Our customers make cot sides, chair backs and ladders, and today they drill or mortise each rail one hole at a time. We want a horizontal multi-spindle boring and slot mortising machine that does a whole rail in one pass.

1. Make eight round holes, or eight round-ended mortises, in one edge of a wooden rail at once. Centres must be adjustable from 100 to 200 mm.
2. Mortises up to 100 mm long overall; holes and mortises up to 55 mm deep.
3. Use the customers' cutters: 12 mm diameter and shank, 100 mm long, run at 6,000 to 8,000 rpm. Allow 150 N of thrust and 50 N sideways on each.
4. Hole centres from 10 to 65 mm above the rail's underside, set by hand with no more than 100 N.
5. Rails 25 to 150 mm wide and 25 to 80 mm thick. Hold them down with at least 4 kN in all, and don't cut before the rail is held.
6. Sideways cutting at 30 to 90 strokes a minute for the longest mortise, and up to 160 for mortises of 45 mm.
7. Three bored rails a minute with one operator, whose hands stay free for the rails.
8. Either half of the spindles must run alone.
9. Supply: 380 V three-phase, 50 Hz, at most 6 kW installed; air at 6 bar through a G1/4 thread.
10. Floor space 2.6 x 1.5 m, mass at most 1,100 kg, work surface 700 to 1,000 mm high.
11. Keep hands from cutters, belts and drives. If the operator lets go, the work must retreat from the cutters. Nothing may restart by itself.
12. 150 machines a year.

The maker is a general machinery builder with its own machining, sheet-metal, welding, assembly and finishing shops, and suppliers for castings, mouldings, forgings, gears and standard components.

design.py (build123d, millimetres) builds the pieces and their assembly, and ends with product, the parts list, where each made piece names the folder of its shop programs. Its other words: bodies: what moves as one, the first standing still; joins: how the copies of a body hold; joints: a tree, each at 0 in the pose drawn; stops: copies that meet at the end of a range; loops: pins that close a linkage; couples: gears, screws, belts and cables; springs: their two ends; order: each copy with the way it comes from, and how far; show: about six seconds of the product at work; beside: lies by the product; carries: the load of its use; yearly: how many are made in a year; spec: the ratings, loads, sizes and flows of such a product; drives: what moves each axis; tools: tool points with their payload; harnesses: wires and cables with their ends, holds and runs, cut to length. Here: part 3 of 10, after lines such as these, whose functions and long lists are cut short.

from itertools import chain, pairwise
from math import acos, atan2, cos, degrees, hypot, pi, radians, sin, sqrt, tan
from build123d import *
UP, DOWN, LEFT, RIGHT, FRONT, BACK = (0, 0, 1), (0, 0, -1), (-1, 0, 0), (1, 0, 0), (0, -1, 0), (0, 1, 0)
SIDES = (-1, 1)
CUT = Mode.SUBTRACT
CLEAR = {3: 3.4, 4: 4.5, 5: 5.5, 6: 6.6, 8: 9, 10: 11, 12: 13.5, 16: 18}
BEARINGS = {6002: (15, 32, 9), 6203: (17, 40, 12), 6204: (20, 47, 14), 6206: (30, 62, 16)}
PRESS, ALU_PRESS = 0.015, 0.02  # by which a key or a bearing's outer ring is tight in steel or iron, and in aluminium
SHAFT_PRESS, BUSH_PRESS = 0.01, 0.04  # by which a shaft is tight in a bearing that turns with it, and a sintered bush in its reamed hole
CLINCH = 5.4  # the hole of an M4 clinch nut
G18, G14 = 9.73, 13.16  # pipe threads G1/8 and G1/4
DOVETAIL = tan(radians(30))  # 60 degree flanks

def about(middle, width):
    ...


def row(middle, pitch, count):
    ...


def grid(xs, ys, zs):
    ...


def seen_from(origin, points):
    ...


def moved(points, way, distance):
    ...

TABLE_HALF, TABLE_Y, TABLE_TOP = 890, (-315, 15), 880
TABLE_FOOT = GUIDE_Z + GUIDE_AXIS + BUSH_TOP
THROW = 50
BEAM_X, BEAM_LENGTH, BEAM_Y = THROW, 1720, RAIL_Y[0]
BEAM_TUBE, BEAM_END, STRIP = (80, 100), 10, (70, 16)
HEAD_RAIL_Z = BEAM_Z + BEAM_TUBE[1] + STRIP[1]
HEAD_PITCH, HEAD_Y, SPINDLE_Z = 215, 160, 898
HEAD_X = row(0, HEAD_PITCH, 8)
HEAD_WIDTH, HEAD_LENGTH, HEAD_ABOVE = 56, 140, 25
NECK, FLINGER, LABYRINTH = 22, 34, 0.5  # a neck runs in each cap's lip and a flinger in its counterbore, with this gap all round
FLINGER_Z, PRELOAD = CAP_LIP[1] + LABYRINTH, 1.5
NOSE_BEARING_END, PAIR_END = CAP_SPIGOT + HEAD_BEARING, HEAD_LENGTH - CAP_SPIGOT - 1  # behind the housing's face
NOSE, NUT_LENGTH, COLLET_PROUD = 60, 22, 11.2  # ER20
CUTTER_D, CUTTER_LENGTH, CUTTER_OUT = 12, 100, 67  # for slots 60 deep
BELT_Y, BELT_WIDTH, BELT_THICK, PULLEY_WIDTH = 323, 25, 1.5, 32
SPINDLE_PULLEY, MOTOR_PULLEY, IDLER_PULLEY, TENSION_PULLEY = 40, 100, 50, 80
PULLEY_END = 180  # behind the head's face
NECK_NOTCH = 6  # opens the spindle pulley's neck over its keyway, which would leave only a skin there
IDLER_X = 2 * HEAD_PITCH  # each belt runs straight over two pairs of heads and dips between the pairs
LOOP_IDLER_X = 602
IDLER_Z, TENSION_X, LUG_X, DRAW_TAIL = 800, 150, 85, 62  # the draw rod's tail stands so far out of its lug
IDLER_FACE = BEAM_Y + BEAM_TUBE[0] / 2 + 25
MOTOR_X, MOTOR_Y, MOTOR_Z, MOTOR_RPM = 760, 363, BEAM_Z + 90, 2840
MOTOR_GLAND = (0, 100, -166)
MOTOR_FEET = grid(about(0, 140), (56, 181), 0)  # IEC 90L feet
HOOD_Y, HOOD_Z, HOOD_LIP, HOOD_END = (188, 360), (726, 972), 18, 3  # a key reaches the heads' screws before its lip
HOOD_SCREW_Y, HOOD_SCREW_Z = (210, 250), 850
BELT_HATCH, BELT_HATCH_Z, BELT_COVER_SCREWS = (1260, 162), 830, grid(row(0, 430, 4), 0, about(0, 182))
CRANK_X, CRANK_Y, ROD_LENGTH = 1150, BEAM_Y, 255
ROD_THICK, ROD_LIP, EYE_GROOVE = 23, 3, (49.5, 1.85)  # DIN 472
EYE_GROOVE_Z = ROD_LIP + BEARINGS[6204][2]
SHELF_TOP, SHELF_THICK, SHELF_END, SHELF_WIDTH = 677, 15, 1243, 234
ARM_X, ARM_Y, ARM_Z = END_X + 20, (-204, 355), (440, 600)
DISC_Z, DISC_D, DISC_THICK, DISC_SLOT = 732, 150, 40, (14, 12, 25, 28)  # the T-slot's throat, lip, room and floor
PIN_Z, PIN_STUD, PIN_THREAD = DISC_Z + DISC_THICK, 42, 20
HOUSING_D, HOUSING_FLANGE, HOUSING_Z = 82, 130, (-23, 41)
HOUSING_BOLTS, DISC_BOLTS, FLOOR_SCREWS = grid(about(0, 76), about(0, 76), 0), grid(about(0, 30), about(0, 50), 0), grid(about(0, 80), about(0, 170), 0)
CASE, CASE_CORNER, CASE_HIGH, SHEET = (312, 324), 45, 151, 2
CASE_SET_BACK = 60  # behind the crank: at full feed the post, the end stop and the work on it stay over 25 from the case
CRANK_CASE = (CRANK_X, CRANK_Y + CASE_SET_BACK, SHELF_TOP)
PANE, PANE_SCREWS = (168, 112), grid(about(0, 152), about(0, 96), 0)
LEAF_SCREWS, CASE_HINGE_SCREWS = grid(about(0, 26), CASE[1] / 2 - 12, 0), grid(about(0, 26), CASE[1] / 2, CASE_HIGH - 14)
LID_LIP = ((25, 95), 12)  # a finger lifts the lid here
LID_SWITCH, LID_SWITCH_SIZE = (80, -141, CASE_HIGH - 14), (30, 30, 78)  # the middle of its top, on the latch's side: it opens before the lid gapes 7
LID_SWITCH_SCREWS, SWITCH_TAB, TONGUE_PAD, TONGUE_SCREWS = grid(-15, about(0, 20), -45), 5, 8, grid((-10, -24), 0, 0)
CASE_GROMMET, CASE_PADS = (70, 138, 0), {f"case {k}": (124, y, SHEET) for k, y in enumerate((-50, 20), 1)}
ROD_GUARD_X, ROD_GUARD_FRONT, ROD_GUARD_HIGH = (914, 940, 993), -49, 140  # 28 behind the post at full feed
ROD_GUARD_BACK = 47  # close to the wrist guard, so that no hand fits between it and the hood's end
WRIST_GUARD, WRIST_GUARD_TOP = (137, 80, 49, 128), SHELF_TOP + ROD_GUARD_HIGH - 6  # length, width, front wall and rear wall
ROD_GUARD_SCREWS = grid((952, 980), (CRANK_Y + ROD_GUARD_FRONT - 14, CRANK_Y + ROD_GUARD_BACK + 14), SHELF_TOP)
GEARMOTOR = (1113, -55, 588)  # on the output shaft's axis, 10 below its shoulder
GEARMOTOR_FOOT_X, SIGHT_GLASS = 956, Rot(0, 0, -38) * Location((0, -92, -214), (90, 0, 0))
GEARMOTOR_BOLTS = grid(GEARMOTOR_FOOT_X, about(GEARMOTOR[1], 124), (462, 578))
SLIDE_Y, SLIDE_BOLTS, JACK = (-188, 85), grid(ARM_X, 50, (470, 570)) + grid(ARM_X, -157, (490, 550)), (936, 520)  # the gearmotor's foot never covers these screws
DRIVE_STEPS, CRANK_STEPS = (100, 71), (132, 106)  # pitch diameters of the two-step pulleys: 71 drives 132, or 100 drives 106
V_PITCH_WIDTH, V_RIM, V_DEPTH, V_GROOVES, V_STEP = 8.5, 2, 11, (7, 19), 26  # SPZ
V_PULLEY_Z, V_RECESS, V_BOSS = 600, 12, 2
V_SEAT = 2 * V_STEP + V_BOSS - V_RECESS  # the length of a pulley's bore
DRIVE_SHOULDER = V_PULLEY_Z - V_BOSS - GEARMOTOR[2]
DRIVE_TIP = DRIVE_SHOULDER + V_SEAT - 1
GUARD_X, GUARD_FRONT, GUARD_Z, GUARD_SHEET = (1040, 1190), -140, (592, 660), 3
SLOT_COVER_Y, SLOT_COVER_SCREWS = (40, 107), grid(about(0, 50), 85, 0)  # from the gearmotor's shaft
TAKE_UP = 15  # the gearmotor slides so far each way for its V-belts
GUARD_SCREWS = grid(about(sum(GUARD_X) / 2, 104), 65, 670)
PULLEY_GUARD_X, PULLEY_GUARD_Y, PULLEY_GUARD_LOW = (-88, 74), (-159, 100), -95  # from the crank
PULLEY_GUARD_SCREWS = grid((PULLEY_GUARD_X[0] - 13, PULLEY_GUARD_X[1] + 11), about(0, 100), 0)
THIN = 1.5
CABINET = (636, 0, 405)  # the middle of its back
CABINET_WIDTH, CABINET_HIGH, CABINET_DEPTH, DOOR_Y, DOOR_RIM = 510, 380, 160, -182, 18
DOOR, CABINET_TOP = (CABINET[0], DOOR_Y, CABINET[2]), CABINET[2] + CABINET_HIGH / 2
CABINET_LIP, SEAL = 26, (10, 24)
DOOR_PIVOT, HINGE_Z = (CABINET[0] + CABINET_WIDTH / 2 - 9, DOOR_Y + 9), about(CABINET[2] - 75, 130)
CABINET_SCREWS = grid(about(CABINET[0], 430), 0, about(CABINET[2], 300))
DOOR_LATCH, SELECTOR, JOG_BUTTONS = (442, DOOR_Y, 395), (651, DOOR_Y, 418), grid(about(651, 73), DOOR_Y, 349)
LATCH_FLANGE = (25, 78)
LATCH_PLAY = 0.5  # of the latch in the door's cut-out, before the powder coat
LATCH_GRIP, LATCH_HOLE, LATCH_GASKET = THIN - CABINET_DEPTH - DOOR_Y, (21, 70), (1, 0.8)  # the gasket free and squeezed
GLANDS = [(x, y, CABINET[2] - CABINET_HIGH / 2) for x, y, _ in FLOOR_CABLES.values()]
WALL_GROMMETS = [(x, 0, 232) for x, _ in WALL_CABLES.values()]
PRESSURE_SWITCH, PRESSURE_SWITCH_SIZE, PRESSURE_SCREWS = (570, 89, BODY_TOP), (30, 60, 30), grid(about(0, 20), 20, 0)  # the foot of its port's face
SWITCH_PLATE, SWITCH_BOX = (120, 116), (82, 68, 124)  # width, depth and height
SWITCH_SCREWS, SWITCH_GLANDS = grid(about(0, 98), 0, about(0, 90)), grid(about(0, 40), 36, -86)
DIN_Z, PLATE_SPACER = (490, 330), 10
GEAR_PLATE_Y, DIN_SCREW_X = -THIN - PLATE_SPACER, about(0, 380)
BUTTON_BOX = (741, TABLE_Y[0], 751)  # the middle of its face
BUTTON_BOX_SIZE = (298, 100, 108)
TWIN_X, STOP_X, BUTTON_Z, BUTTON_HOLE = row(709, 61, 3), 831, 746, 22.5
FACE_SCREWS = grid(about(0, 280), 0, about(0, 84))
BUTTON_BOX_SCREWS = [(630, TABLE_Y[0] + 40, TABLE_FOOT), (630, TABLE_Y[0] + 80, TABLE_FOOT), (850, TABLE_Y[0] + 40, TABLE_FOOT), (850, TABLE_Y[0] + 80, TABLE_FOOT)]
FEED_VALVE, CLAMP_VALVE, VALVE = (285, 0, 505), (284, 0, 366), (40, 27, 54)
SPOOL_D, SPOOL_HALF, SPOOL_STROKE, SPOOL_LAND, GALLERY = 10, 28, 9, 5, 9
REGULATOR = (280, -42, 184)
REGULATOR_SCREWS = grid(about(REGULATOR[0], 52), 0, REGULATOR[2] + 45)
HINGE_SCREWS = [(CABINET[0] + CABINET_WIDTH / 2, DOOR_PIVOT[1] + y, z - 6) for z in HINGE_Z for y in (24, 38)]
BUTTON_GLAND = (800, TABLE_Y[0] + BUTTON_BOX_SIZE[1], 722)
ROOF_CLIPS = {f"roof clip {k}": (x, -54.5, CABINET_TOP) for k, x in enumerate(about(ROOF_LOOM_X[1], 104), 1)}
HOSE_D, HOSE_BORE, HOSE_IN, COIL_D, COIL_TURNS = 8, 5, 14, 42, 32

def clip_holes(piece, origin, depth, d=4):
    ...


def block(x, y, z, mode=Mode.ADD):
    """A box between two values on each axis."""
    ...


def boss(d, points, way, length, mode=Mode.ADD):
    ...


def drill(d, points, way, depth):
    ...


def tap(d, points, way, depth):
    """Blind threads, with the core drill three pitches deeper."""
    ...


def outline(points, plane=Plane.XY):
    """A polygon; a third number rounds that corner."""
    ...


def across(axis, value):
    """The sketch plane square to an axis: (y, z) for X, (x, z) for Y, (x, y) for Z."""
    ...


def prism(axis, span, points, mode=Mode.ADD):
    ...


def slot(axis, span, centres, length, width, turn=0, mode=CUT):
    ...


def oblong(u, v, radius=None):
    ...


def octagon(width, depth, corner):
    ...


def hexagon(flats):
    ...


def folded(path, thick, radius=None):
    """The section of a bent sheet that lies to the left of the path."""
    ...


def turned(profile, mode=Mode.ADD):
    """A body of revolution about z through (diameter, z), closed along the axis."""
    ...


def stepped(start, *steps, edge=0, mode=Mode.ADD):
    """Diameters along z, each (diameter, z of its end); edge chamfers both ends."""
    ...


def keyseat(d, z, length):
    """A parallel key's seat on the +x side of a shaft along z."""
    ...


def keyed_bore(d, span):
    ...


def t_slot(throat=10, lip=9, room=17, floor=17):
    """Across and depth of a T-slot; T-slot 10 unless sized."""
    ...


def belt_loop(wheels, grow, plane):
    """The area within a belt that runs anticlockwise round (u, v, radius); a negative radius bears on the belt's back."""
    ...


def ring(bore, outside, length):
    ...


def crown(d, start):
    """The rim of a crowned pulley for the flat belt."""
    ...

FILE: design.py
def make_spindle_pulley():
    length, hub = PULLEY_END - PAIR_END, PULLEY_END - HEAD_LENGTH - FLINGER_Z
    with BuildPart() as part:
        turned([(30, 0), (30, 1), *crown(SPINDLE_PULLEY, 1), (FLINGER, PULLEY_WIDTH + 1), (FLINGER, hub), (NECK, hub), (NECK, length)])
        keyed_bore(17, (0, length))
        block((0, NECK), about(0, NECK_NOTCH), (hub, length), CUT)
    return part.part


def make_collet():
    with BuildPart() as part:  # ER20 collet
        cone = [(20 + 2 * (COLLET_PROUD + z) * tan(radians(8)), z) for z in (-31.5, -7.6)]
        turned([*cone, (17.4, -7.6), (17.4, -4.8), (21, -4.8), (21 - 9.6 * DOVETAIL, 0)])
        drill(CUTTER_D - 0.04, [(0, 0, 0)], DOWN, 31.5)  # as its nut closes it on the shank
        for z, start in ((-12, 0), (-19, 30)):  # slit from both ends into springy jaws
            with Locations((0, 0, z)), PolarLocations(8, 6, start):
                Box(8, 0.5, 26, mode=CUT)
    return part.part


def make_collet_nut():
    with BuildPart() as part:  # ER20 nut
        turned([(33, -NUT_LENGTH), (34, 0.5 - NUT_LENGTH), (34, -5), (25, 0)])
        with Locations((0, 0, -5)), PolarLocations(17, 6):
            Box(4, 20, 12, mode=CUT)
        turned([(25, -NUT_LENGTH), (25, -7.6), (21.2, -7.6), (21.2, -4.8), (21, -4.8), (21 - 9.6 * DOVETAIL, 0)], CUT)
    return part.part


def make_cutter():
    r = CUTTER_D / 2
    with BuildPart() as part:  # two straight flutes with relieved side and end edges
        stepped(CUTTER_OUT - CUTTER_LENGTH, (CUTTER_D, CUTTER_OUT))
        for s in SIDES:
            prism("Z", (3, CUTTER_OUT), [(s * 1.5, 0), (s * (r + 1), 0), (s * (r + 1), s * (r + 1)), (-s * 1.5, s * (r + 1)), (-s * r, s * 1), (-s * 2, s * 3.5)], CUT)
            prism("X", sorted((0, s * r)), [(0, CUTTER_OUT), (-s * r, CUTTER_OUT), (-s * r, CUTTER_OUT - 2)], CUT)
    return part.part


def idler_seats():
    stepped(0, (32 - ALU_PRESS, 9), (28, PULLEY_WIDTH - 9), (32 - ALU_PRESS, PULLEY_WIDTH), edge=0.5, mode=CUT)  # housing seats 6002


def make_idler_pulley():
    with BuildPart() as part:
        stepped(0, (IDLER_PULLEY, PULLEY_WIDTH), edge=0.5)
        idler_seats()
    return part.part


def make_tension_pulley():
    with BuildPart() as part:  # its flanges keep the belt in line
        stepped(0, (TENSION_PULLEY + 6, 2.5), (TENSION_PULLEY, PULLEY_WIDTH - 2.5), (TENSION_PULLEY + 6, PULLEY_WIDTH), edge=0.5)
        idler_seats()
    return part.part


def axle(collar):
    seat = BELT_Y - PULLEY_WIDTH / 2 - IDLER_FACE
    stepped(0, (collar, seat - 1), (20, seat), (15, seat + PULLEY_WIDTH - 0.5), edge=0.5)  # shaft seats 6002
    drill(8.5, [(0, 0, 0)], UP, seat + PULLEY_WIDTH)


def make_idler_axle():
    with BuildPart() as part:
        axle(28)
    return part.part


def make_tension_axle():
    with BuildPart() as part:
        axle(44)
        tap(8, [(22, 0, 8)], LEFT, 23)
    return part.part


def make_idler_spacer():
    return ring(15.1, 20, PULLEY_WIDTH - 18)


def make_idler_cap():
    return ring(8.5, 20, 3)


def make_motor_pulley():
    with BuildPart() as part:
        turned([*crown(MOTOR_PULLEY, 0), (46, PULLEY_WIDTH), (46, 43)])
        keyed_bore(24, (0, 43))
        drill(6, [(0, 0, 37.5)], RIGHT, 23)
    return part.part


def make_flat_belt():
    heads, low = [(x, 0, SPINDLE_PULLEY / 2) for x in HEAD_X[:3:-1]], IDLER_Z - SPINDLE_Z
    loop, dip = [(x, low, -IDLER_PULLEY / 2 - BELT_THICK) for x in (LOOP_IDLER_X, IDLER_X)]
    wheels = [(TENSION_X, low, TENSION_PULLEY / 2), (MOTOR_X, MOTOR_Z - SPINDLE_Z, MOTOR_PULLEY / 2), loop, *heads[:2], dip, *heads[2:]]
    with BuildPart() as part:  # drawn up to 250 N, it grips a spindle with 2.5 N m or more and the motor with 18 N m
        extrude(belt_loop(wheels, BELT_THICK, Plane.XZ), BELT_WIDTH / 2, both=True)
        extrude(belt_loop(wheels, 0, Plane.XZ), BELT_WIDTH / 2, both=True, mode=CUT)
    return part.part


def fan_grille(z, d):
    """The air inlet in the end of a motor's cowl."""
    with Locations((0, 0, z)), PolarLocations(0.32 * d, 16):
        Box(0.34 * d, 0.045 * d, 8, mode=CUT)


def terminal_box(x, y, z):
    """A motor's terminal box, from its root to its lid along y, with the lid's seam and four screws."""
    out = 1 if y[1] > y[0] else -1
    with BuildPart() as lid:
        prism("Y", sorted((y[1] - out * 20, y[1])), oblong(x, z, 10))
        fillet(lid.faces().sort_by(Axis.Y)[-(out > 0)].edges(), 6)
        corners = grid((x[0] + 10, x[1] - 10), y[1], (z[0] + 10, z[1] - 10))
        drill(10, corners, (0, -out, 0), 5)
        boss(7, moved(corners, BACK, -out * 5), (0, out, 0), 3)
    prism("Y", sorted((y[0], y[1] - out * 20)), oblong((x[0] + 2, x[1] - 2), (z[0] + 2, z[1] - 2), 8))
    add(lid.part)


def make_spindle_motor():
    with BuildPart() as part:  # IEC 90L on feet, its axis along z and its top toward +y
        turned([(130, -290), (176, -275, 8), (176, -210), (150, -210), (150, -26), (160, -26), (160, -12, 4), (70, -3), (60, 0)])
        with Locations((0, 0, -118)), PolarLocations(80, 15, -15, 225):
            Box(16, 3, 180)
        for side in SIDES:
            block((side * 52, side * 87), (-90, -78), (-198, -40))
            block((side * 44, side * 56), (-90, -48), (-198, -40))
        fan_grille(-290, 122)
        terminal_box(about(0, 96), (70, 132), (-146, -50))
        boss(22, [MOTOR_GLAND], UP, 22)
        drill(10, [(x, -90, -y) for x, y, _ in MOTOR_FEET], BACK, 12)
        drill(25.1, [(0, 0, 0)], DOWN, 60)
    return part.part


def make_motor_shaft():
    with BuildPart() as part:  # keyed shaft 24
        stepped(-60, (25, 0), (24, 50), edge=0.5)
        keyseat(24, 26, 40)
    return part.part


def make_hood():
    depth, low, hatch = HOOD_Y[1] - HOOD_Y[0], HOOD_Z[0] - HOOD_Z[1], BELT_HATCH_Z - HOOD_Z[1]
    wall = (depth - SHEET, depth)
    with BuildPart() as part:
        prism("X", about(0, BEAM_LENGTH), folded([(depth, low), (depth, 0), (0, 0), (0, -HOOD_LIP)], SHEET))
        slot("Y", wall, [(s * MOTOR_X, low) for s in SIDES], 2 * (MOTOR_Z - HOOD_Z[0]) + 40, 40, 90)  # for the motor shafts
        prism("Y", wall, oblong(about(0, BELT_HATCH[0]), about(hatch, BELT_HATCH[1]), 20), CUT)  # idlers and draw rods are set through it
        drill(CLINCH, [Vector(0, depth, hatch) + p for p in BELT_COVER_SCREWS], FRONT, SHEET)
    return part.part


def make_belt_cover():
    with BuildPart() as part:
        prism("Y", (0, THIN), oblong(about(0, BELT_HATCH[0] + 50), about(0, BELT_HATCH[1] + 40), 6))
        drill(CLEAR[4], BELT_COVER_SCREWS, BACK, THIN)
    return part.part


def make_hood_end():
    depth, low, step, rear = HOOD_Y[1] - HOOD_Y[0], HOOD_Z[0] - HOOD_Z[1], HEAD_RAIL_Z - HOOD_Z[1], BEAM_Y + BEAM_TUBE[0] / 2 - HOOD_Y[0]
    with BuildPart() as part:
        prism("X", about(0, HOOD_END), [(0, step), (rear, step), (rear, low), (depth, low), (depth, 0, 2 * SHEET), (0, 0, 2 * SHEET)])
        drill(CLEAR[6], grid(-HOOD_END / 2, [y - HOOD_Y[0] for y in HOOD_SCREW_Y], HOOD_SCREW_Z - HOOD_Z[1]), RIGHT, HOOD_END)
    return part.part


# ================================================================ Oscillator

def make_crank_housing():
    (_, seat, width), (foot, top) = BEARINGS[6206], HOUSING_Z
    with BuildPart() as part:
        stepped(foot, (HOUSING_D - 0.1, 0), (HOUSING_FLANGE, 14), (HOUSING_D, top), edge=1)
        stepped(foot, (seat - PRESS, foot + width), (55, top - width), (seat - PRESS, top), edge=0.5, mode=CUT)  # housing seats 6206
        drill(CLEAR[10], HOUSING_BOLTS, UP, 14)
    return part.part


def make_crank_shaft():
    (low, shoulder), journal, top = HOUSING_Z, BEARINGS[6206][0] + SHAFT_PRESS, DISC_Z - SHELF_TOP
    foot = low - V_SEAT + 1
    with BuildPart() as part:  # keyed shaft 24, shaft seats 6206 with a fillet at their shoulder, flange and pilot
        turned([(23, foot), (24, foot + 0.5), (24, low + 0.5), (journal, low + 0.5), (journal, shoulder, 0.9), (38, shoulder), (38, top - 12, 1), (78, top - 12), (78, top),
                (25, top), (25, top + 3.5), (24, top + 4)])
        keyseat(24, low - V_SEAT / 2, 32)
        tap(10, [(0, 0, foot)], UP, 24)
        drill(8, moved(DISC_BOLTS, UP, top), DOWN, 12)
    return part.part


def make_crank_spacer():
    return ring(30.1, 38, HOUSING_Z[1] - HOUSING_Z[0] - 2 * BEARINGS[6206][2])  # the end screw clamps both inner rings through it


def make_crank_disc():
    flat = DISC_D / 2 - 5
    with BuildPart() as part:
        stepped(-DISC_THICK, (DISC_D, 0), edge=1)
        block((flat, DISC_D), about(0, DISC_D), (-DISC_THICK, 0), CUT)
        prism("X", about(0, DISC_D), t_slot(*DISC_SLOT), CUT)
        drill(25.04, [(0, 0, -DISC_THICK)], UP, 5)
        drill(CLEAR[8], DISC_BOLTS, DOWN, DISC_THICK)
        drill(15, DISC_BOLTS, DOWN, 11)
        for x in range(0, THROW + 1, 5):  # a tick for each 10 mm of stroke
            slot("Z", (-0.3, 0), [(x, -DISC_SLOT[0] / 2)], 12 if x % 25 else 18, 1, 90)
        tap(6, grid(flat, about(0, 40), -20), LEFT, 12)
    return part.part


def make_crank_pin():
    with BuildPart() as part:  # a T-bolt that the setting screw draws along the slot
        block(about(0, 20), about(0, 24), (-27, -12))
        stepped(-12, (13.9, -1), (12, PIN_STUD))
        drill(8, [(-10, 0, -20)], RIGHT, 20)
    return part.part


def make_screw_keeper():
    with BuildPart() as part:
        prism("X", (0, 6), oblong(about(0, 56), about(0, 24), 3))
        drill(8.5, [(0, 0, 0)], RIGHT, 6)
        drill(CLEAR[6], grid(0, about(0, 40), 0), RIGHT, 6)
    return part.part


def make_pin_sleeve():
    with BuildPart() as part:
        stepped(0, (30, 3), (27, 7), (20 + SHAFT_PRESS, 20.5), edge=0.5)  # shaft seat 6204
        drill(12.1, [(0, 0, 0)], UP, 20.5)
    return part.part


def make_pin_cap():
    return ring(12.5, 27, 4)


def make_connecting_rod():
    eyes = grid((0, -ROD_LENGTH), 0, 0)
    with BuildPart() as part:
        with BuildSketch() as plan:
            with Locations(*eyes):
                Circle(31)
            Rectangle(ROD_LENGTH, 26, align=(Align.MAX, Align.CENTER))
            fillet([v for v in plan.vertices() if abs(v.Y) > 1], 20)
        extrude(amount=ROD_THICK)
        drill(42, eyes, UP, ROD_LIP)
        drill(47 - PRESS, moved(eyes, UP, ROD_LIP), UP, ROD_THICK)  # housing seats 6204, each between a lip and a circlip
        drill(EYE_GROOVE[0], moved(eyes, UP, EYE_GROOVE_Z), UP, EYE_GROOVE[1])
    return part.part


def v_section(pitch_d, z, depth):
    """Diameter and z round an SPZ groove, from the rim down to depth and up again: 34 degrees on a pulley up to 80, else 38."""
    rim, slope = pitch_d + 2 * V_RIM, tan(radians(17 if pitch_d <= 80 else 19))
    top, bottom = V_PITCH_WIDTH / 2 + V_RIM * slope, V_PITCH_WIDTH / 2 - (depth - V_RIM) * slope
    return [(rim, z - top), (rim - 2 * depth, z - bottom), (rim - 2 * depth, z + bottom), (rim, z + top)]


def step_pulley(steps):
    """The large step, with a recess for the shaft's cap, the small step and a boss."""
    rims = [p for d, start in zip(steps, (0, V_STEP))
            for p in ((d + 2 * V_RIM, start), *chain(*[v_section(d, start + z, V_DEPTH) for z in V_GROOVES]), (d + 2 * V_RIM, start + V_STEP))]
    turned([*rims, (38, 2 * V_STEP), (38, V_RECESS + V_SEAT)])
    drill(50, [(0, 0, 0)], UP, V_RECESS)
    keyed_bore(24, (V_RECESS, V_RECESS + V_SEAT))


def make_drive_pulley():
    with BuildPart() as part:
        step_pulley(DRIVE_STEPS)
    return part.part


def make_crank_pulley():
    with BuildPart() as part:
        step_pulley(CRANK_STEPS)
    return part.part


def make_shaft_cap():
    return ring(10.5, 38, 5)


def make_v_belt():
    span, (small, large) = hypot(CRANK_X - GEARMOTOR[0], CRANK_Y - GEARMOTOR[1]), (DRIVE_STEPS[1] / 2, CRANK_STEPS[0] / 2)
    wrap, strand = degrees(acos((large - small) / span)), sqrt(span ** 2 - (large - small) ** 2)  # half of the wrap on the small pulley
    half = [(V_RIM, 4.85), (0, V_PITCH_WIDTH / 2), (-6, 2.18)]
    with BuildPart() as part:  # XPZ
        for x, radius, start, turn in ((0, small, 180 - wrap, 2 * wrap), (span, large, 180 + wrap, 360 - 2 * wrap)):
            plane = Plane(Pos(x, 0, 0) * Rot(0, 0, start) * Plane.XZ.location)
            section = outline([(radius + u, v) for u, v in half + [(u, -v) for u, v in half[::-1]]], plane)
            extrude(section, strand, dir=plane.z_dir)
            revolve(section, Axis((x, 0, 0), UP), turn)
    return part.part


def make_motor_slide():
    origin, thick = (ARM_X, 0, JACK[1]), GEARMOTOR_FOOT_X - ARM_X
    centres = [p[1:] for p in seen_from(origin, SLIDE_BOLTS)]
    with BuildPart() as part:
        block((0, thick), SLIDE_Y, about(0, 150))  # as wide as the flat bar that the vise takes
        slot("X", (0, thick), centres, CLEAR[10] + 2 * TAKE_UP, CLEAR[10])
        slot("X", (thick - 12, thick), centres, 18 + 2 * TAKE_UP, 18)
        drill(10, seen_from(origin, GEARMOTOR_BOLTS), LEFT, thick)
        tap(12, [(JACK[0] - ARM_X, SLIDE_Y[0], 0)], BACK, 42)
    return part.part


def make_gearmotor():
    foot = GEARMOTOR_FOOT_X - GEARMOTOR[0]
    with BuildPart() as part:
        # Fan cowl, motor, flange, variator and the reducer's cone
        turned([(104, -488, 8), (150, -458, 25), (150, -400), (132, -400), (132, -292), (160, -292), (160, -280), (178, -272), (178, -258), (164, -258), (164, -200), (180, -200), (180, -186),
                (172, -186), (172, -164), (178, -164), (178, -150), (154, -125, 40), (120, -78, 200), (70, -16), (64, 0)])
        with Locations((0, 0, -347)), PolarLocations(69, 28):
            Box(12, 3, 104)
        with Locations((0, 0, -229)), PolarLocations(84, 28):
            Box(9, 5, 58)
        prism("X", (foot, foot + 16), oblong(about(0, 150), (-158, 34), 8))  # foot and its web
        prism("Y", about(0, 92), [(foot + 16, -158), (-40, -158), (-10, -2), (-78, -2), (-78, 22), (foot + 16, 32)])
        rib = [(90, -150), (79.5, -125), (62, -78), (37, -16), (34, -2)]
        prism("X", about(0, 3), rib + [(-y, z) for y, z in rib[::-1]])  # the casting's parting rib
        fan_grille(-488, 92)
        terminal_box(about(0, 92), (-46, -120), (-384, -308))
        boss(20, [(-44, -88, -340)], LEFT, 18)
        for z, radius, count in ((-297, 73, 4), (-145, 82, 6)):  # flange bolts
            with Locations((0, 0, z)), PolarLocations(radius, count, 180 / count):
                Cylinder(6, 10)
        with Locations((0, 0, -412)), PolarLocations(76, 3):  # the cowl's screws
            Cylinder(4, 4, rotation=(0, 90, 0))
        prism("Y", about(0, 66), [(70, -244), (122, -232, 6), (122, -166, 6), (70, -146)])  # speed control box
        with Locations(SIGHT_GLASS):
            Cylinder(13, 16, align=(Align.CENTER, Align.CENTER, Align.MAX))
        block((60, 76), about(0, 50), (-392, -312))
        drill(CLEAR[10], seen_from(GEARMOTOR, GEARMOTOR_BOLTS), RIGHT, 16)
        drill(25.1, [(0, 0, 0)], DOWN, 46)
        drill(10.1, [(122, 0, -190)], LEFT, 20)
    return part.part


def make_sight_glass_rim():
    with BuildPart() as part:
        prism("Z", (0, 5), hexagon(21))
        drill(14, [(0, 0, 0)], UP, 5)
    return part.part


def make_sight_glass():
    with BuildPart() as part:
        turned([(14, 0), (14, 5, 2)])
    return part.part


def make_gearmotor_shaft():
    with BuildPart() as part:  # keyed shaft 24
        stepped(-46, (25, 1), (30, DRIVE_SHOULDER), (24, DRIVE_TIP), edge=0.5)
        keyseat(24, DRIVE_SHOULDER + V_SEAT / 2, 32)
        drill(10, [(0, 0, DRIVE_TIP)], DOWN, 24)
    return part.part


def make_speed_dial():
    with BuildPart() as part:
        turned([(28, 0), (28, 5), (44, 5), (44, 20, 4)])
    return part.part


def make_speed_crank():
    with BuildPart() as part:
        boss(10, [(-20, 0, 0)], RIGHT, 50)
        block((24, 38), about(0, 14), (-7, 30))
        boss(24, [(20, 0, 36)], RIGHT, 22)
    return part.part


def make_case_floor():
    with BuildPart() as part:
        prism("Z", (0, SHEET), [(*p, SHEET) for p in octagon(CASE[0] - 2 * SHEET, CASE[1] - 2 * SHEET, CASE_CORNER - SHEET * (2 - sqrt(2)))])
        drill(HOUSING_FLANGE + 4, [(0, -CASE_SET_BACK, 0)], UP, SHEET)
        drill(CLEAR[6], moved(FLOOR_SCREWS, FRONT, CASE_SET_BACK), UP, SHEET)
        drill(16, [CASE_GROMMET], UP, SHEET)
    return part.part


def case_wall(side, sill):
    """The front (1) or rear (-1) half of the crank case, with half of the gap for rod and wrist guard over the sill."""
    path = [(-CASE[0] / 2, -side * CASE_SET_BACK), *octagon(*CASE, CASE_CORNER)[:4], (CASE[0] / 2, -side * CASE_SET_BACK)]
    prism("Z", (0, CASE_HIGH), folded([(side * u, side * v) for u, v in path], SHEET))
    block(about(-CASE[0] / 2, 10), about(-CASE_SET_BACK, 90), (sill, CASE_HIGH), CUT)


def make_case_front():
    front = -CASE[1] / 2
    with BuildPart() as part:
        case_wall(1, PIN_Z - 13 - SHELF_TOP)
        drill(CLEAR[4], grid(0, front, (CASE_HIGH - 14, CASE_HIGH - 28)), BACK, SHEET)
    return part.part

def make_case_ledge():
    wall, front = -CASE[1] / 2, GUARD_SCREWS[0][1] - CRANK_CASE[1]
    with BuildPart() as part:  # roofs the V-belts before the case, and carries their guard
        block(about(0, CASE[0] - 2 * CASE_CORNER - 2 * SHEET), (front + 3 * SHEET, wall), (0, SHEET))
        prism("X", (GUARD_X[0] + 6 - CRANK_X, GUARD_X[1] - 6 - CRANK_X), folded([(wall, SHEET), (front, SHEET), (front, GUARD_Z[1] - SHELF_TOP)], SHEET))
        drill(CLEAR[5], seen_from(CRANK_CASE, GUARD_SCREWS), BACK, SHEET)
    return part.part


def make_case_back():
    with BuildPart() as part:
        case_wall(-1, 0)
        drill(CLINCH, CASE_HINGE_SCREWS, FRONT, SHEET)
    return part.part


def make_switch_tab():
    wall, side = SHEET - CASE[1] / 2 - LID_SWITCH[1], LID_SWITCH_SIZE[0] / 2
    with BuildPart() as part:
        prism("X", (side, side + SWITCH_TAB), [(wall, -65), (18, -65, 4), (18, -25, 4), (wall, -25)])
        drill(4, moved(LID_SWITCH_SCREWS, RIGHT, 2 * side), RIGHT, SWITCH_TAB)
    return part.part


def make_lid_switch():
    width, depth, high = LID_SWITCH_SIZE
    with BuildPart() as part:  # body, head with the tongue's slot, and the lead's gland
        prism("Z", (-high, -28), oblong(about(0, width), about(0, depth), 2))
        prism("Z", (-28, 0), oblong(about(0, width - 1), about(0, depth - 1), 2))
        block(about(0, 4), (-10, 12), (-26, 0), CUT)
        stepped(-high - 12, (14, -high))
        drill(CLEAR[4], LID_SWITCH_SCREWS, RIGHT, width)
    return part.part


def make_switch_tongue():
    with BuildPart() as part:
        prism("Y", about(0, 12), folded([(1, -29), (1, 0), (-30, 0)], 2, 1))
        block(about(0, 2), about(0, 6), (-25, -18), CUT)
        drill(CLEAR[4], TONGUE_SCREWS, DOWN, 2)
    return part.part


def make_tongue_pad():
    with BuildPart() as part:
        block((-32, 2), about(0, 20), (0, TONGUE_PAD))
        drill(4, TONGUE_SCREWS, UP, TONGUE_PAD)
    return part.part


def make_case_lid():
    with BuildPart() as part:
        prism("Z", (0, 3), [(*p, 4) for p in octagon(*CASE, CASE_CORNER)])
        prism("Z", (0, 3), oblong(LID_LIP[0], about(-CASE[1] / 2, 2 * LID_LIP[1]), 8))
        prism("Z", (0, 3), oblong(about(0, PANE[0] - 32), about(0, PANE[1] - 32), 6), CUT)
        drill(CLINCH, PANE_SCREWS + LEAF_SCREWS, UP, 3)
    return part.part


def make_lid_pane():
    with BuildPart() as part:
        prism("Z", (0, 3), oblong(about(0, PANE[0]), about(0, PANE[1]), 3))
        drill(CLEAR[4], PANE_SCREWS, UP, 3)
    return part.part


def make_lid_hinge():
    with BuildPart() as part:  # the leaf on the case, with the pin along x
        block(about(0, 40), (-6, -1), (-30, -7))
        for x in (-20, 10.2):
            boss(10, [(x, 0, 0)], RIGHT, 9.8)
            block((x, x + 9.8), (-5, -1), (-8, 0))
        boss(4, [(-20, 0, 0)], RIGHT, 40)
        drill(CLEAR[4], grid(about(0, 26), -6, -21), BACK, 5)
    return part.part


def make_lid_hinge_leaf():
    with BuildPart() as part:
        block(about(0, 40), (-26, -7), (-4, 0))
        block(about(0, 20), (-8, 0), (-4, 0))
        boss(10, [(-10, 0, 0)], RIGHT, 20)
        drill(4.1, [(-10, 0, 0)], RIGHT, 20)
        drill(CLEAR[4], grid(about(0, 26), -18, 0), DOWN, 4)
    return part.part


def make_lid_latch():
    with BuildPart() as part:  # the base, with the pivot along x
        block(about(0, 12), (1, 7), (-5, 32))
        boss(9, [(-6, 0, 0)], RIGHT, 12)
        boss(3, [(-9, 0, 0)], RIGHT, 18)
        drill(4, grid(0, 7, (10, 24)), FRONT, 6)
    return part.part


def make_lid_latch_hook():
    with BuildPart() as part:  # a lever with a round, flared tip, and its loop over the lid's edge
        prism("X", about(0, 24), folded([(11, 42.5), (-7, 42.5), (-7, 4), (-11, -7)], 1.5))
        prism("Y", about(0, 30), [(-9, -7, 8), (9, -7, 8), (9, 18), (12, 24), (12, 43), (-12, 43), (-12, 24), (-9, 18)], Mode.INTERSECT)
        prism("Y", (-8, -5), oblong(about(0, 18), (27, 38), 2), CUT)
        for x in (-9, 6.2):
            prism("X", (x, x + 2.8), [(-4, -4, 2), (4, -4, 2), (4, 8, 2), (-1, 18), (-6, 18), (-6, 6)])
        drill(3.1, [(-9, 0, 0)], RIGHT, 18)
    return part.part


def make_rod_guard():
    front, back, start, step, end = ROD_GUARD_FRONT, ROD_GUARD_BACK, *[x - ROD_GUARD_X[2] for x in ROD_GUARD_X]
    with BuildPart() as part:
        prism("X", (step, end), folded([(back, ROD_GUARD_HIGH), (front, ROD_GUARD_HIGH), (front, SHEET), (front - 24, SHEET)], SHEET))
        block((start, step), (front, front + SHEET), (8, ROD_GUARD_HIGH - 8))
        block((-3 * SHEET, end), about(0, 82), (ROD_GUARD_HIGH - SHEET, ROD_GUARD_HIGH), CUT)
        prism("Y", about(0, 76), folded([(-10, ROD_GUARD_HIGH - SHEET), (end, ROD_GUARD_HIGH - SHEET), (end, CASE_HIGH - 1)], SHEET))  # closes the gap over the rod
        drill(CLEAR[6], seen_from((ROD_GUARD_X[2], CRANK_Y, SHELF_TOP), [p for p in ROD_GUARD_SCREWS if p[1] < CRANK_Y]), UP, SHEET)
    return part.part


def make_rod_guard_back():
    back = ROD_GUARD_BACK
    with BuildPart() as part:
        prism("X", (ROD_GUARD_X[1] - ROD_GUARD_X[2], 0), folded([(back + 24, SHEET), (back, SHEET), (back, ROD_GUARD_HIGH - SHEET)], SHEET))
        drill(CLEAR[6], seen_from((ROD_GUARD_X[2], CRANK_Y, SHELF_TOP), [p for p in ROD_GUARD_SCREWS if p[1] > CRANK_Y]), UP, SHEET)
    return part.part


def make_wrist_guard():
    (length, width, front, rear), screw_z = WRIST_GUARD, HOOD_SCREW_Z - WRIST_GUARD_TOP
    with BuildPart() as part:  # travels with the beam, in and out of the rod guard, and keeps fingers from rod and crank
        prism("X", (3 * SHEET, length), folded([(width / 2, -rear), (width / 2, 0), (-width / 2, 0), (-width / 2, -front)], SHEET))
        prism("Y", about(0, width - 6 * SHEET), folded([(0, screw_z + 10), (0, -SHEET), (10, -SHEET)], SHEET))
        drill(CLEAR[6], grid(0, [y - BEAM_Y for y in HOOD_SCREW_Y], screw_z), RIGHT, SHEET)
    return part.part


def make_belt_guard():
    origin = (sum(GUARD_X) / 2, GUARD_SCREWS[0][1], GUARD_Z[1])
    half, front, low = (GUARD_X[1] - GUARD_X[0]) / 2, GUARD_FRONT - origin[1], GUARD_Z[0] - GUARD_Z[1]
    with BuildPart() as part:
        prism("Y", (front + 2 * GUARD_SHEET, -2 * GUARD_SHEET), folded([(half, low), (half, 0), (-half, 0), (-half, low)], GUARD_SHEET))
        prism("X", about(0, 2 * half - 4 * GUARD_SHEET), folded([(-GUARD_SHEET, 17), (-GUARD_SHEET, 0), (front, 0), (front, low)], GUARD_SHEET))
        block(about(0, 2 * half), (front, front + GUARD_SHEET), (low, -3 * GUARD_SHEET))
        drill(CLEAR[5], seen_from(origin, GUARD_SCREWS), FRONT, GUARD_SHEET)
    return part.part


def make_guard_floor():
    (left, right), front, rear = (GUARD_X[0] + GUARD_SHEET - GEARMOTOR[0], GUARD_X[1] - GUARD_SHEET - GEARMOTOR[0]), GUARD_FRONT + GUARD_SHEET - GEARMOTOR[1], GUARD_SCREWS[0][1] - 6 - GEARMOTOR[1]
    with BuildPart() as part:  # slotted for the gearmotor's shaft; its ear closes the step to the pulley guard
        block((left, right), (front, rear - 3 * SHEET), (0, SHEET))
        prism("X", (left, left + 16), folded([(0, 0), (rear, 0), (rear, GUARD_Z[1] - GUARD_Z[0] - 6)], SHEET))
        slot("Z", (0, SHEET), [(0, rear)], 2 * (rear + TAKE_UP) + 36, 36, 90)
        drill(CLINCH, SLOT_COVER_SCREWS, UP, SHEET)
    return part.part


def make_slot_cover():
    with BuildPart() as part:  # shuts the guard floor's slot behind the shaft
        prism("Z", (-SHEET, 0), oblong(about(0, 64), SLOT_COVER_Y, 4))
        drill(CLEAR[4], SLOT_COVER_SCREWS, DOWN, SHEET)
    return part.part


def make_pulley_guard():
    (left, right), (front, rear), low, top = PULLEY_GUARD_X, PULLEY_GUARD_Y, PULLEY_GUARD_LOW, -SHELF_THICK - THIN
    gusset_gap = about(5 - SHELF_WIDTH / 2, 16)
    with BuildPart() as part:  # closes the V-belts' room from below and behind
        prism("Y", (gusset_gap[1], rear), folded([(left - 24, top), (left, top), (left, low), (right, low), (right, top), (right + 19, top)], THIN))
        prism("Y", (front, gusset_gap[1]), folded([(left, -4), (left, low), (right, low), (right, -4)], THIN))
        for x, notch in ((left, -74), (right, -42)):
            block(about(x, 10), gusset_gap, (notch, 0), CUT)
        prism("X", (left + 5, right - 5), folded([(0, low), (rear + 4, low), (rear + 4, top - 8)], THIN))
        block(about(left, 10), (front, front + 9), (-14, 0), CUT)
        block(about(right, 10), (front, front + 4), (low, 0), CUT)
        prism("Z", (low + 8, -4), folded([(right - 32, front), (right, front), (right, front + 10)], THIN))
        block((left + 8, right - 41), (front - 30, front), (low, low + THIN))
        drill(CLEAR[6], PULLEY_GUARD_SCREWS, DOWN, THIN - top)
    return part.part


# ================================================================ Cabinet and controls

def make_cabinet_shell():
    half, front = CABINET_WIDTH / 2, -CABINET_DEPTH
    with BuildPart() as part:
        prism("Z", about(0, CABINET_HIGH - 2 * THIN), folded([(half - CABINET_LIP, front), (half, front), (half, 0), (-half, 0), (-half, front), (CABINET_LIP - half, front)], THIN))
        for z in HINGE_Z:  # the hinge leaves pass the lip
            block((half - 19, half), (front, front + 3 * THIN), about(z - CABINET[2] - 6, 15), CUT)
        drill(CLEAR[6], seen_from(CABINET, CABINET_SCREWS), FRONT, THIN)
        drill(16, seen_from(CABINET, WALL_GROMMETS), FRONT, THIN)
        drill(CLEAR[4], seen_from(CABINET, HINGE_SCREWS), LEFT, THIN)
    return part.part


def cabinet_end():
    front, lip = -CABINET_DEPTH, CABINET_WIDTH - 2 * CABINET_LIP - 0.6
    prism("Z", (0, THIN), oblong(about(0, CABINET_WIDTH), (front, 0), 2 * THIN))
    block(about(0, lip + 2 * THIN), (front, front + 3 * THIN), (0, THIN), CUT)
    prism("X", about(0, lip), folded([(front, CABINET_LIP), (front, 0), (0, 0)], THIN))  # the door's seal bears on this lip


def make_cabinet_roof():
    with BuildPart() as part:
        cabinet_end()
        drill(CLEAR[4], [(CABINET[0] - x, y, 0) for x, y, _ in ROOF_CLIPS.values()], UP, THIN)
    return part.part


def make_cabinet_floor():
    with BuildPart() as part:
        cabinet_end()
        drill(16.2, [(x - CABINET[0], y, 0) for x, y, _ in GLANDS], UP, THIN)
    return part.part


def make_cabinet_door():
    a, b = CABINET_WIDTH / 2, CABINET_HIGH / 2
    latch = seen_from(DOOR, [DOOR_LATCH])[0]
    with BuildPart() as part:
        prism("Z", about(0, 2 * b - 4 * THIN), folded([(-a, DOOR_RIM), (-a, 0), (a, 0), (a, DOOR_RIM)], THIN))
        prism("X", about(0, 2 * a - 4 * THIN), folded([(DOOR_RIM, b), (0, b), (0, -b), (DOOR_RIM, -b)], THIN))
        drill(BUTTON_HOLE, seen_from(DOOR, [SELECTOR, *JOG_BUTTONS]), BACK, THIN)  # 22 holes
        block(about(latch[0], LATCH_HOLE[0] + LATCH_PLAY), (0, THIN), about(latch[2], LATCH_HOLE[1] + LATCH_PLAY), CUT)
        for z in HINGE_Z:  # the hinge leaves pass the rim
            block((a - 2 * THIN, a), (0, DOOR_RIM), about(z - DOOR[2] - 6, 15), CUT)
    return part.part


def make_door_seal():
    def band(inner, outer, span, mode):
        with BuildSketch(across("Y", span[0])) as sketch:
            for grow, how in ((outer, Mode.ADD), (inner, CUT)):
                RectangleRounded(CABINET_WIDTH + 2 * (grow - CABINET_LIP), CABINET_HIGH + 2 * (grow - CABINET_LIP), 4 + grow, mode=how)
        extrude(sketch.sketch, span[1] - span[0], dir=BACK, mode=mode)

    with BuildPart() as part:  # a hollow profile that the latch squeezes by 15%
        band(0, SEAL[0], (0, SEAL[1]), Mode.ADD)
        band(1.5, SEAL[0] - 1.5, (2, SEAL[1] - 2), CUT)
    return part.part


def make_door_hinge():
    with BuildPart() as part:  # the leaf in the cabinet, with its pin
        prism("Z", (-12, 0), [(-6, -6, 5), (6, -6, 5), (6, 13), (7.5, 13), (7.5, 45), (-1, 45), (-6, 13)])
        stepped(0, (6, 20.2), (9, 22))
        drill(4, grid(7.5, (24, 38), -6), LEFT, 7.5)
    return part.part


def make_hinge_sealant():
    with BuildPart() as part:  # fills the lip's notch round the hinge's leaf
        prism("Z", about(-6, 15), folded([(-10, 13), (9, 13), (9, 13 + 3 * THIN)], THIN))
        add(make_door_hinge(), mode=CUT)
    return part.part


def make_door_knuckle():
    with BuildPart() as part:
        prism("Z", (0, 20), [(-5, -7.5), (5, -7.5), (5, 5, 4), (-5, 5, 4)])
        drill(6.1, [(0, 0, 0)], UP, 20)
    return part.part


def make_door_latch():
    with BuildPart() as part:
        prism("Y", (-3, -LATCH_GASKET[1]), oblong(about(0, LATCH_FLANGE[0]), about(0, LATCH_FLANGE[1]), 2))
        block(about(0, LATCH_HOLE[0]), (-LATCH_GASKET[1], 16), about(0, LATCH_HOLE[1]))
        block(about(0, 17), (-3, -2), (-4, 34), CUT)
        drill(12.1, [(0, -3, -20)], BACK, 19)
        drill(4, [(0, 16, 15)], FRONT, 10)
    return part.part


def make_latch_gasket():
    with BuildPart() as part:
        prism("Y", (-LATCH_GASKET[0], 0), oblong(about(0, LATCH_FLANGE[0]), about(0, LATCH_FLANGE[1]), 2))
        block(about(0, LATCH_HOLE[0]), (-LATCH_GASKET[0], 0), about(0, LATCH_HOLE[1]), CUT)
    return part.part


def make_latch_stirrup():
    with BuildPart() as part:  # clamps the latch to the door
        prism("Z", about(0, 16), folded([(13, THIN), (13, 18.5), (-13, 18.5), (-13, THIN)], 2, 0.4))
        drill(CLEAR[4], [(0, 18.5, 0)], FRONT, 2)
    return part.part


def make_latch_cam():
    with BuildPart() as part:
        prism("Y", (-7, -3), oblong(about(0, 20), about(0, 24), 5))
        boss(12, [(0, -3, 0)], BACK, LATCH_GRIP + 3)
        block(about(0, 8), (LATCH_GRIP, LATCH_GRIP + 2.5), about(0, 8))
        drill(5, [(0, LATCH_GRIP + 3, 0)], FRONT, 13)
    return part.part


def make_latch_tongue():
    with BuildPart() as part:
        prism("Y", (LATCH_GRIP, LATCH_GRIP + 3), oblong((-35, 9), about(0, 18), 5))
        block(about(0, 8), (LATCH_GRIP, LATCH_GRIP + 3), about(0, 8), CUT)
        ramp = [(LATCH_GRIP, 2), (LATCH_GRIP + 5, 14), (LATCH_GRIP + 6, 14)]  # draws the door onto its seal
        prism("X", (-45, -25), ramp + [(u, -v) for u, v in ramp[::-1]])
    return part.part


def make_gear_plate():
    with BuildPart() as part:
        prism("Y", (-SHEET, 0), oblong(about(0, 456), about(0, 324), 4))
        drill(CLEAR[6], seen_from(CABINET, CABINET_SCREWS), FRONT, SHEET)
        drill(CLINCH, grid(DIN_SCREW_X, 0, [z - CABINET[2] for z in DIN_Z]), FRONT, SHEET)
        clip_holes("Gear plate", (CABINET[0], GEAR_PLATE_Y, CABINET[2]), SHEET, CLINCH)
    return part.part


def make_din_rail():
    half = [(0, 13.5), (-6.5, 13.5), (-6.5, 17.5), (-7.5, 17.5), (-7.5, 12.5), (-1, 12.5)]
    with BuildPart() as part:  # 35 x 7.5
        prism("X", about(0, 410), half + [(u, -v) for u, v in half[::-1]])
        drill(CLEAR[4], grid(DIN_SCREW_X, 0, 0), FRONT, 1)
    return part.part


def make_rail_device(width, high, depth, poles, face):
    with BuildPart() as part:  # switchgear that snaps on the rail, its terminals above and below
        block(about(0, width), (-0.7 * depth, 4), about(0, high))
        block(about(0, width), (-depth, 0), about(0, min(45, high - 20)))
        block(about(0, width), (0, 1), about(0, 35), CUT)
        block(about(0, width), (1, 4), about(0, 34), CUT)
        drill(4, grid(row(0, width / poles, poles), -0.7 * depth, about(0, high - 11)), BACK, 4)
        if face in ("toggle", "blocks"):  # the seams between its poles
            with Locations(*grid(row(0, width / poles, poles - 1), -depth, 0)):
                Box(0.6, 0.6 * depth + 2, high, mode=CUT)
        if face == "toggle":
            prism("X", about(0, width - 8), [(-depth, -6), (-depth - 8, 4), (-depth - 6, 9), (-depth, 6)])
        elif face == "dial":
            boss(12, [(0, -depth, -8)], FRONT, 3)
            block(about(0, 1.2), (-depth - 3, -depth - 1.5), about(-8, 9), CUT)
            block(about(0, width / 2), (-depth - 2, -depth), (6, 14))
        elif face == "vents":
            with Locations(*grid(0, -depth, row(0, 6, 6))):
                Box(width - 10, 3, 2, mode=CUT)
        elif face == "keys":  # a display, and keys beside it
            block(about(-12, 36), (-depth, 1 - depth), about(0, 28), CUT)
            boss(6, grid(about(21, 12), -depth, row(0, 11, 3)), FRONT, 1.5)
    return part.part


def make_main_switch():
    width, depth, high = SWITCH_BOX
    with BuildPart() as part:  # box with its ears, cover, padlock plate and two glands
        prism("Y", (0, 4), oblong(about(0, width + 30), about(0, high - 18), 5))
        prism("Y", (0, depth - 16), oblong(about(0, width), about(0, high), 7))
        prism("Y", (0, depth), oblong(about(0, width - 2), about(0, high - 2), 6))
        prism("Y", (depth, depth + 6), oblong(about(0, 64), about(0, 64), 6))
        boss(20, SWITCH_GLANDS, UP, 26)
        drill(CLEAR[5], SWITCH_SCREWS, BACK, 4)
        drill(8.1, [(0, depth + 6, 0)], FRONT, 26)
    return part.part


def make_main_switch_knob():
    with BuildPart() as part:
        turned([(8, -24), (8, 0), (52, 0), (52, 6, 2)])
        slot("Z", (6, 28), [(0, 0)], 50, 12, 0, Mode.ADD)
        drill(7, [(15, -6, 17)], BACK, 12)  # for a padlock
    return part.part


def make_button_box():
    half, depth, high = BUTTON_BOX_SIZE[0] / 2, *BUTTON_BOX_SIZE[1:]
    with BuildPart() as part:
        prism("Z", about(0, high - 2 * SHEET), folded([(half - 20, SHEET), (half, SHEET), (half, depth), (-half, depth), (-half, SHEET), (20 - half, SHEET)], SHEET))
        drill(CLINCH, FACE_SCREWS, BACK, 2 * SHEET)
        drill(16.2, seen_from(BUTTON_BOX, [BUTTON_GLAND]), FRONT, SHEET)
    return part.part


def make_button_box_floor():
    with BuildPart() as part:
        prism("Z", (0, SHEET), oblong(about(0, BUTTON_BOX_SIZE[0]), (SHEET, BUTTON_BOX_SIZE[1]), 2 * SHEET))
    return part.part


def make_button_box_roof():
    with BuildPart() as part:
        add(make_button_box_floor())
        drill(CLEAR[6], seen_from((*BUTTON_BOX[:2], TABLE_FOOT), BUTTON_BOX_SCREWS), UP, SHEET)
    return part.part


def make_button_plate():
    with BuildPart() as part:
        prism("Y", (0, SHEET), oblong(about(0, BUTTON_BOX_SIZE[0]), about(0, BUTTON_BOX_SIZE[2] - 1), 3))
        drill(BUTTON_HOLE, seen_from(BUTTON_BOX, grid([*TWIN_X, STOP_X], TABLE_Y[0], BUTTON_Z)), BACK, SHEET)  # 22 holes
        drill(CLEAR[4], FACE_SCREWS, BACK, SHEET)
    return part.part


def make_button_bezel():
    with BuildPart() as part:  # 22 device
        turned([(22, -16), (22, 0), (29, 0), (29, 9, 1.5)])
        drill(16, [(0, 0, 9)], DOWN, 16)
    return part.part


def make_twin_bezel():
    with BuildPart() as part:  # 22 device
        stepped(-16, (22, 0))
        prism("Z", (0, 8), oblong(about(0, 30), about(0, 52), 3))
        block(about(0, 26), about(0, 9), (8, 10))
    return part.part


def make_twin_key():
    with BuildPart() as part:
        prism("Z", (0, 4), oblong(about(0, 26), about(0, 18), 2))
    return part.part


def make_jog_cap():
    with BuildPart() as part:
        turned([(16, -7), (16, 9), (24, 9), (24, 13, 1.5)])
    return part.part


def make_selector_knob():
    with BuildPart() as part:
        stepped(-7, (15.9, 9), (25, 13))
        slot("Z", (13, 25), [(0, 0)], 27, 7, 45, Mode.ADD)
    return part.part


def make_stop_mushroom():
    with BuildPart() as part:
        turned([(15.9, -3), (15.9, 16), (40, 18), (40, 27, 4), (18, 30)])
    return part.part


def make_contact_block():
    with BuildPart() as part:  # screws on the bezel's neck
        prism("Z", (0, 44), oblong(about(0, 30), about(0, 40), 3))
        drill(22, [(0, 0, 0)], UP, 17)
    return part.part


def make_pedal_base():
    with BuildPart() as part:  # a rounded hood over the switch, with a carrying loop behind it
        prism("Y", (-118, -24), [(-45, 4), (45, 4), (44, 62, 14), (-44, 62, 14)])
        prism("Y", (-118, -88), [(-41, 10), (41, 10), (40.5, 58, 11), (-40.5, 58, 11)], CUT)
        prism("Z", (0, 10), [(-41, -216, 10), (41, -216, 10), (48, -18, 10), (-48, -18, 10)])
        prism("Z", (50, 58), [(-40, -26), (40, -26), (37, 6, 10), (-37, 6, 10)])
        slot("Z", (50, 58), [(0, -9)], 56, 18)
        boss(6, [(-42, -102, 36)], RIGHT, 84)
        boss(18, [(-43, -36, 30)], LEFT, 12)
    return part.part


def make_pedal_treadle():
    with BuildPart() as part:
        prism("X", about(0, 80), [(8, -8, 3), (8, 11, 4), (-26, 11, 20), (-40, 5, 20), (-100, -2, 3), (-100, -9)])
        prism("Z", about(0, 30), [(-40, 8), (-40, -26), (-37, -100, 6), (37, -100, 6), (40, -26), (40, 8)], Mode.INTERSECT)
        drill(6.1, [(-40, 0, 0)], RIGHT, 80)
        drill(18, [(0, -102, -14)], UP, 20)
    return part.part


# ================================================================ Air

def make_valve_body():
    with BuildPart() as part:  # ports A and B toward -x, P between two silencers toward +x
        prism("Z", about(0, VALVE[2]), oblong(about(0, VALVE[0]), (-VALVE[1], 0), 2))
        drill(G18, grid(-VALVE[0] / 2, -VALVE[1] / 2, about(0, 24)), RIGHT, 8)
        drill(G18, [(VALVE[0] / 2, -VALVE[1] / 2, 0)], LEFT, 8)
        boss(12, grid(VALVE[0] / 2, -VALVE[1] / 2, about(0, 36)), RIGHT, 7)
        drill(CLEAR[4], [(9 * s, 0, 21 * s) for s in SIDES], FRONT, VALVE[1])
        with Locations((0, -VALVE[1] / 2, 0)):  # the spools' bore and its five galleries
            Cylinder(SPOOL_D / 2 - 1, VALVE[2], mode=CUT)
        for way in (UP, DOWN):
            drill(SPOOL_D, moved([(0, -VALVE[1] / 2, 0)], way, GALLERY - (SPOOL_LAND + SPOOL_STROKE) / 2), way, VALVE[2])
        drill(4, grid(0, -VALVE[1] / 2, about(0, 2 * GALLERY)), LEFT, VALVE[0] / 2)
        drill(3.8, [(0, -VALVE[1] / 2, 0)], RIGHT, VALVE[0] / 2)
        drill(3, grid(0, -VALVE[1] / 2, about(0, 32)), RIGHT, VALVE[0])
    return part.part


def make_clamp_spool():
    land, (inner, outer) = SPOOL_D - 0.04, about(GALLERY, SPOOL_LAND)
    with BuildPart() as part:  # its two lands join P to one port and vent the other; a detent keeps it at either end
        stepped(-SPOOL_HALF, (land, -22), (5, -outer), (land, -inner), (5, inner), (land, outer), (5, 22), (land, SPOOL_HALF))
    return part.part


def make_feed_spool():
    land, (inner, outer) = SPOOL_D - 0.04, about(GALLERY, SPOOL_LAND)
    with BuildPart() as part:
        stepped(inner, (land, outer), (5, 22), (land, SPOOL_HALF))
    return part.part


def make_valve_coil():
    with BuildPart() as part:  # pilot, coil, nut and plug
        prism("Z", (0, 16), oblong(about(0, 38), (-26, -1), 2))
        drill(SPOOL_D, [(0, -VALVE[1] / 2, 0)], UP, SPOOL_HALF + (SPOOL_STROKE - VALVE[2]) / 2)
        prism("Z", (16, 46), oblong(about(0, 30), (-25, -2), 2))
        boss(14, [(0, -13.5, 46)], UP, 8)
        prism("Y", (-52, -25), oblong(about(0, 28), (19, 43), 3))
    return part.part


def make_pressure_switch():
    width, length, high = PRESSURE_SWITCH_SIZE
    with BuildPart() as part:  # G1/8 port in front, setting screw on top and the lead's gland at the side
        prism("Z", (0, high), oblong(about(0, width), (0, length), 3))
        boss(8, [(0, 40, high)], UP, 4)
        boss(12, [(width / 2, 45, high / 2)], RIGHT, 10)
        drill(G18, [(0, 0, high / 2)], BACK, 8)
        drill(CLEAR[4], PRESSURE_SCREWS, UP, high)
    return part.part


def make_regulator():
    wall = -REGULATOR[1]
    with BuildPart() as part:
        prism("Z", (-18, 18), octagon(40, 40, 6))
        turned([(38, 18), (36, 36), (28, 38), (28, 44), (32, 44), (29, 76, 4)])
        block(about(0, 40), (0, wall), (30, 32))  # its bracket
        block(about(0, 66), (wall - 2, wall), (30, 54))
        drill(CLEAR[5], seen_from(REGULATOR, REGULATOR_SCREWS), FRONT, 2)
        for way in (LEFT, RIGHT, FRONT):
            drill(G18, moved([(0, 0, 0)], way, 12), way, 8)
            drill(2 if way == FRONT else HOSE_BORE, [(0, 0, 0)], way, 12)
    return part.part
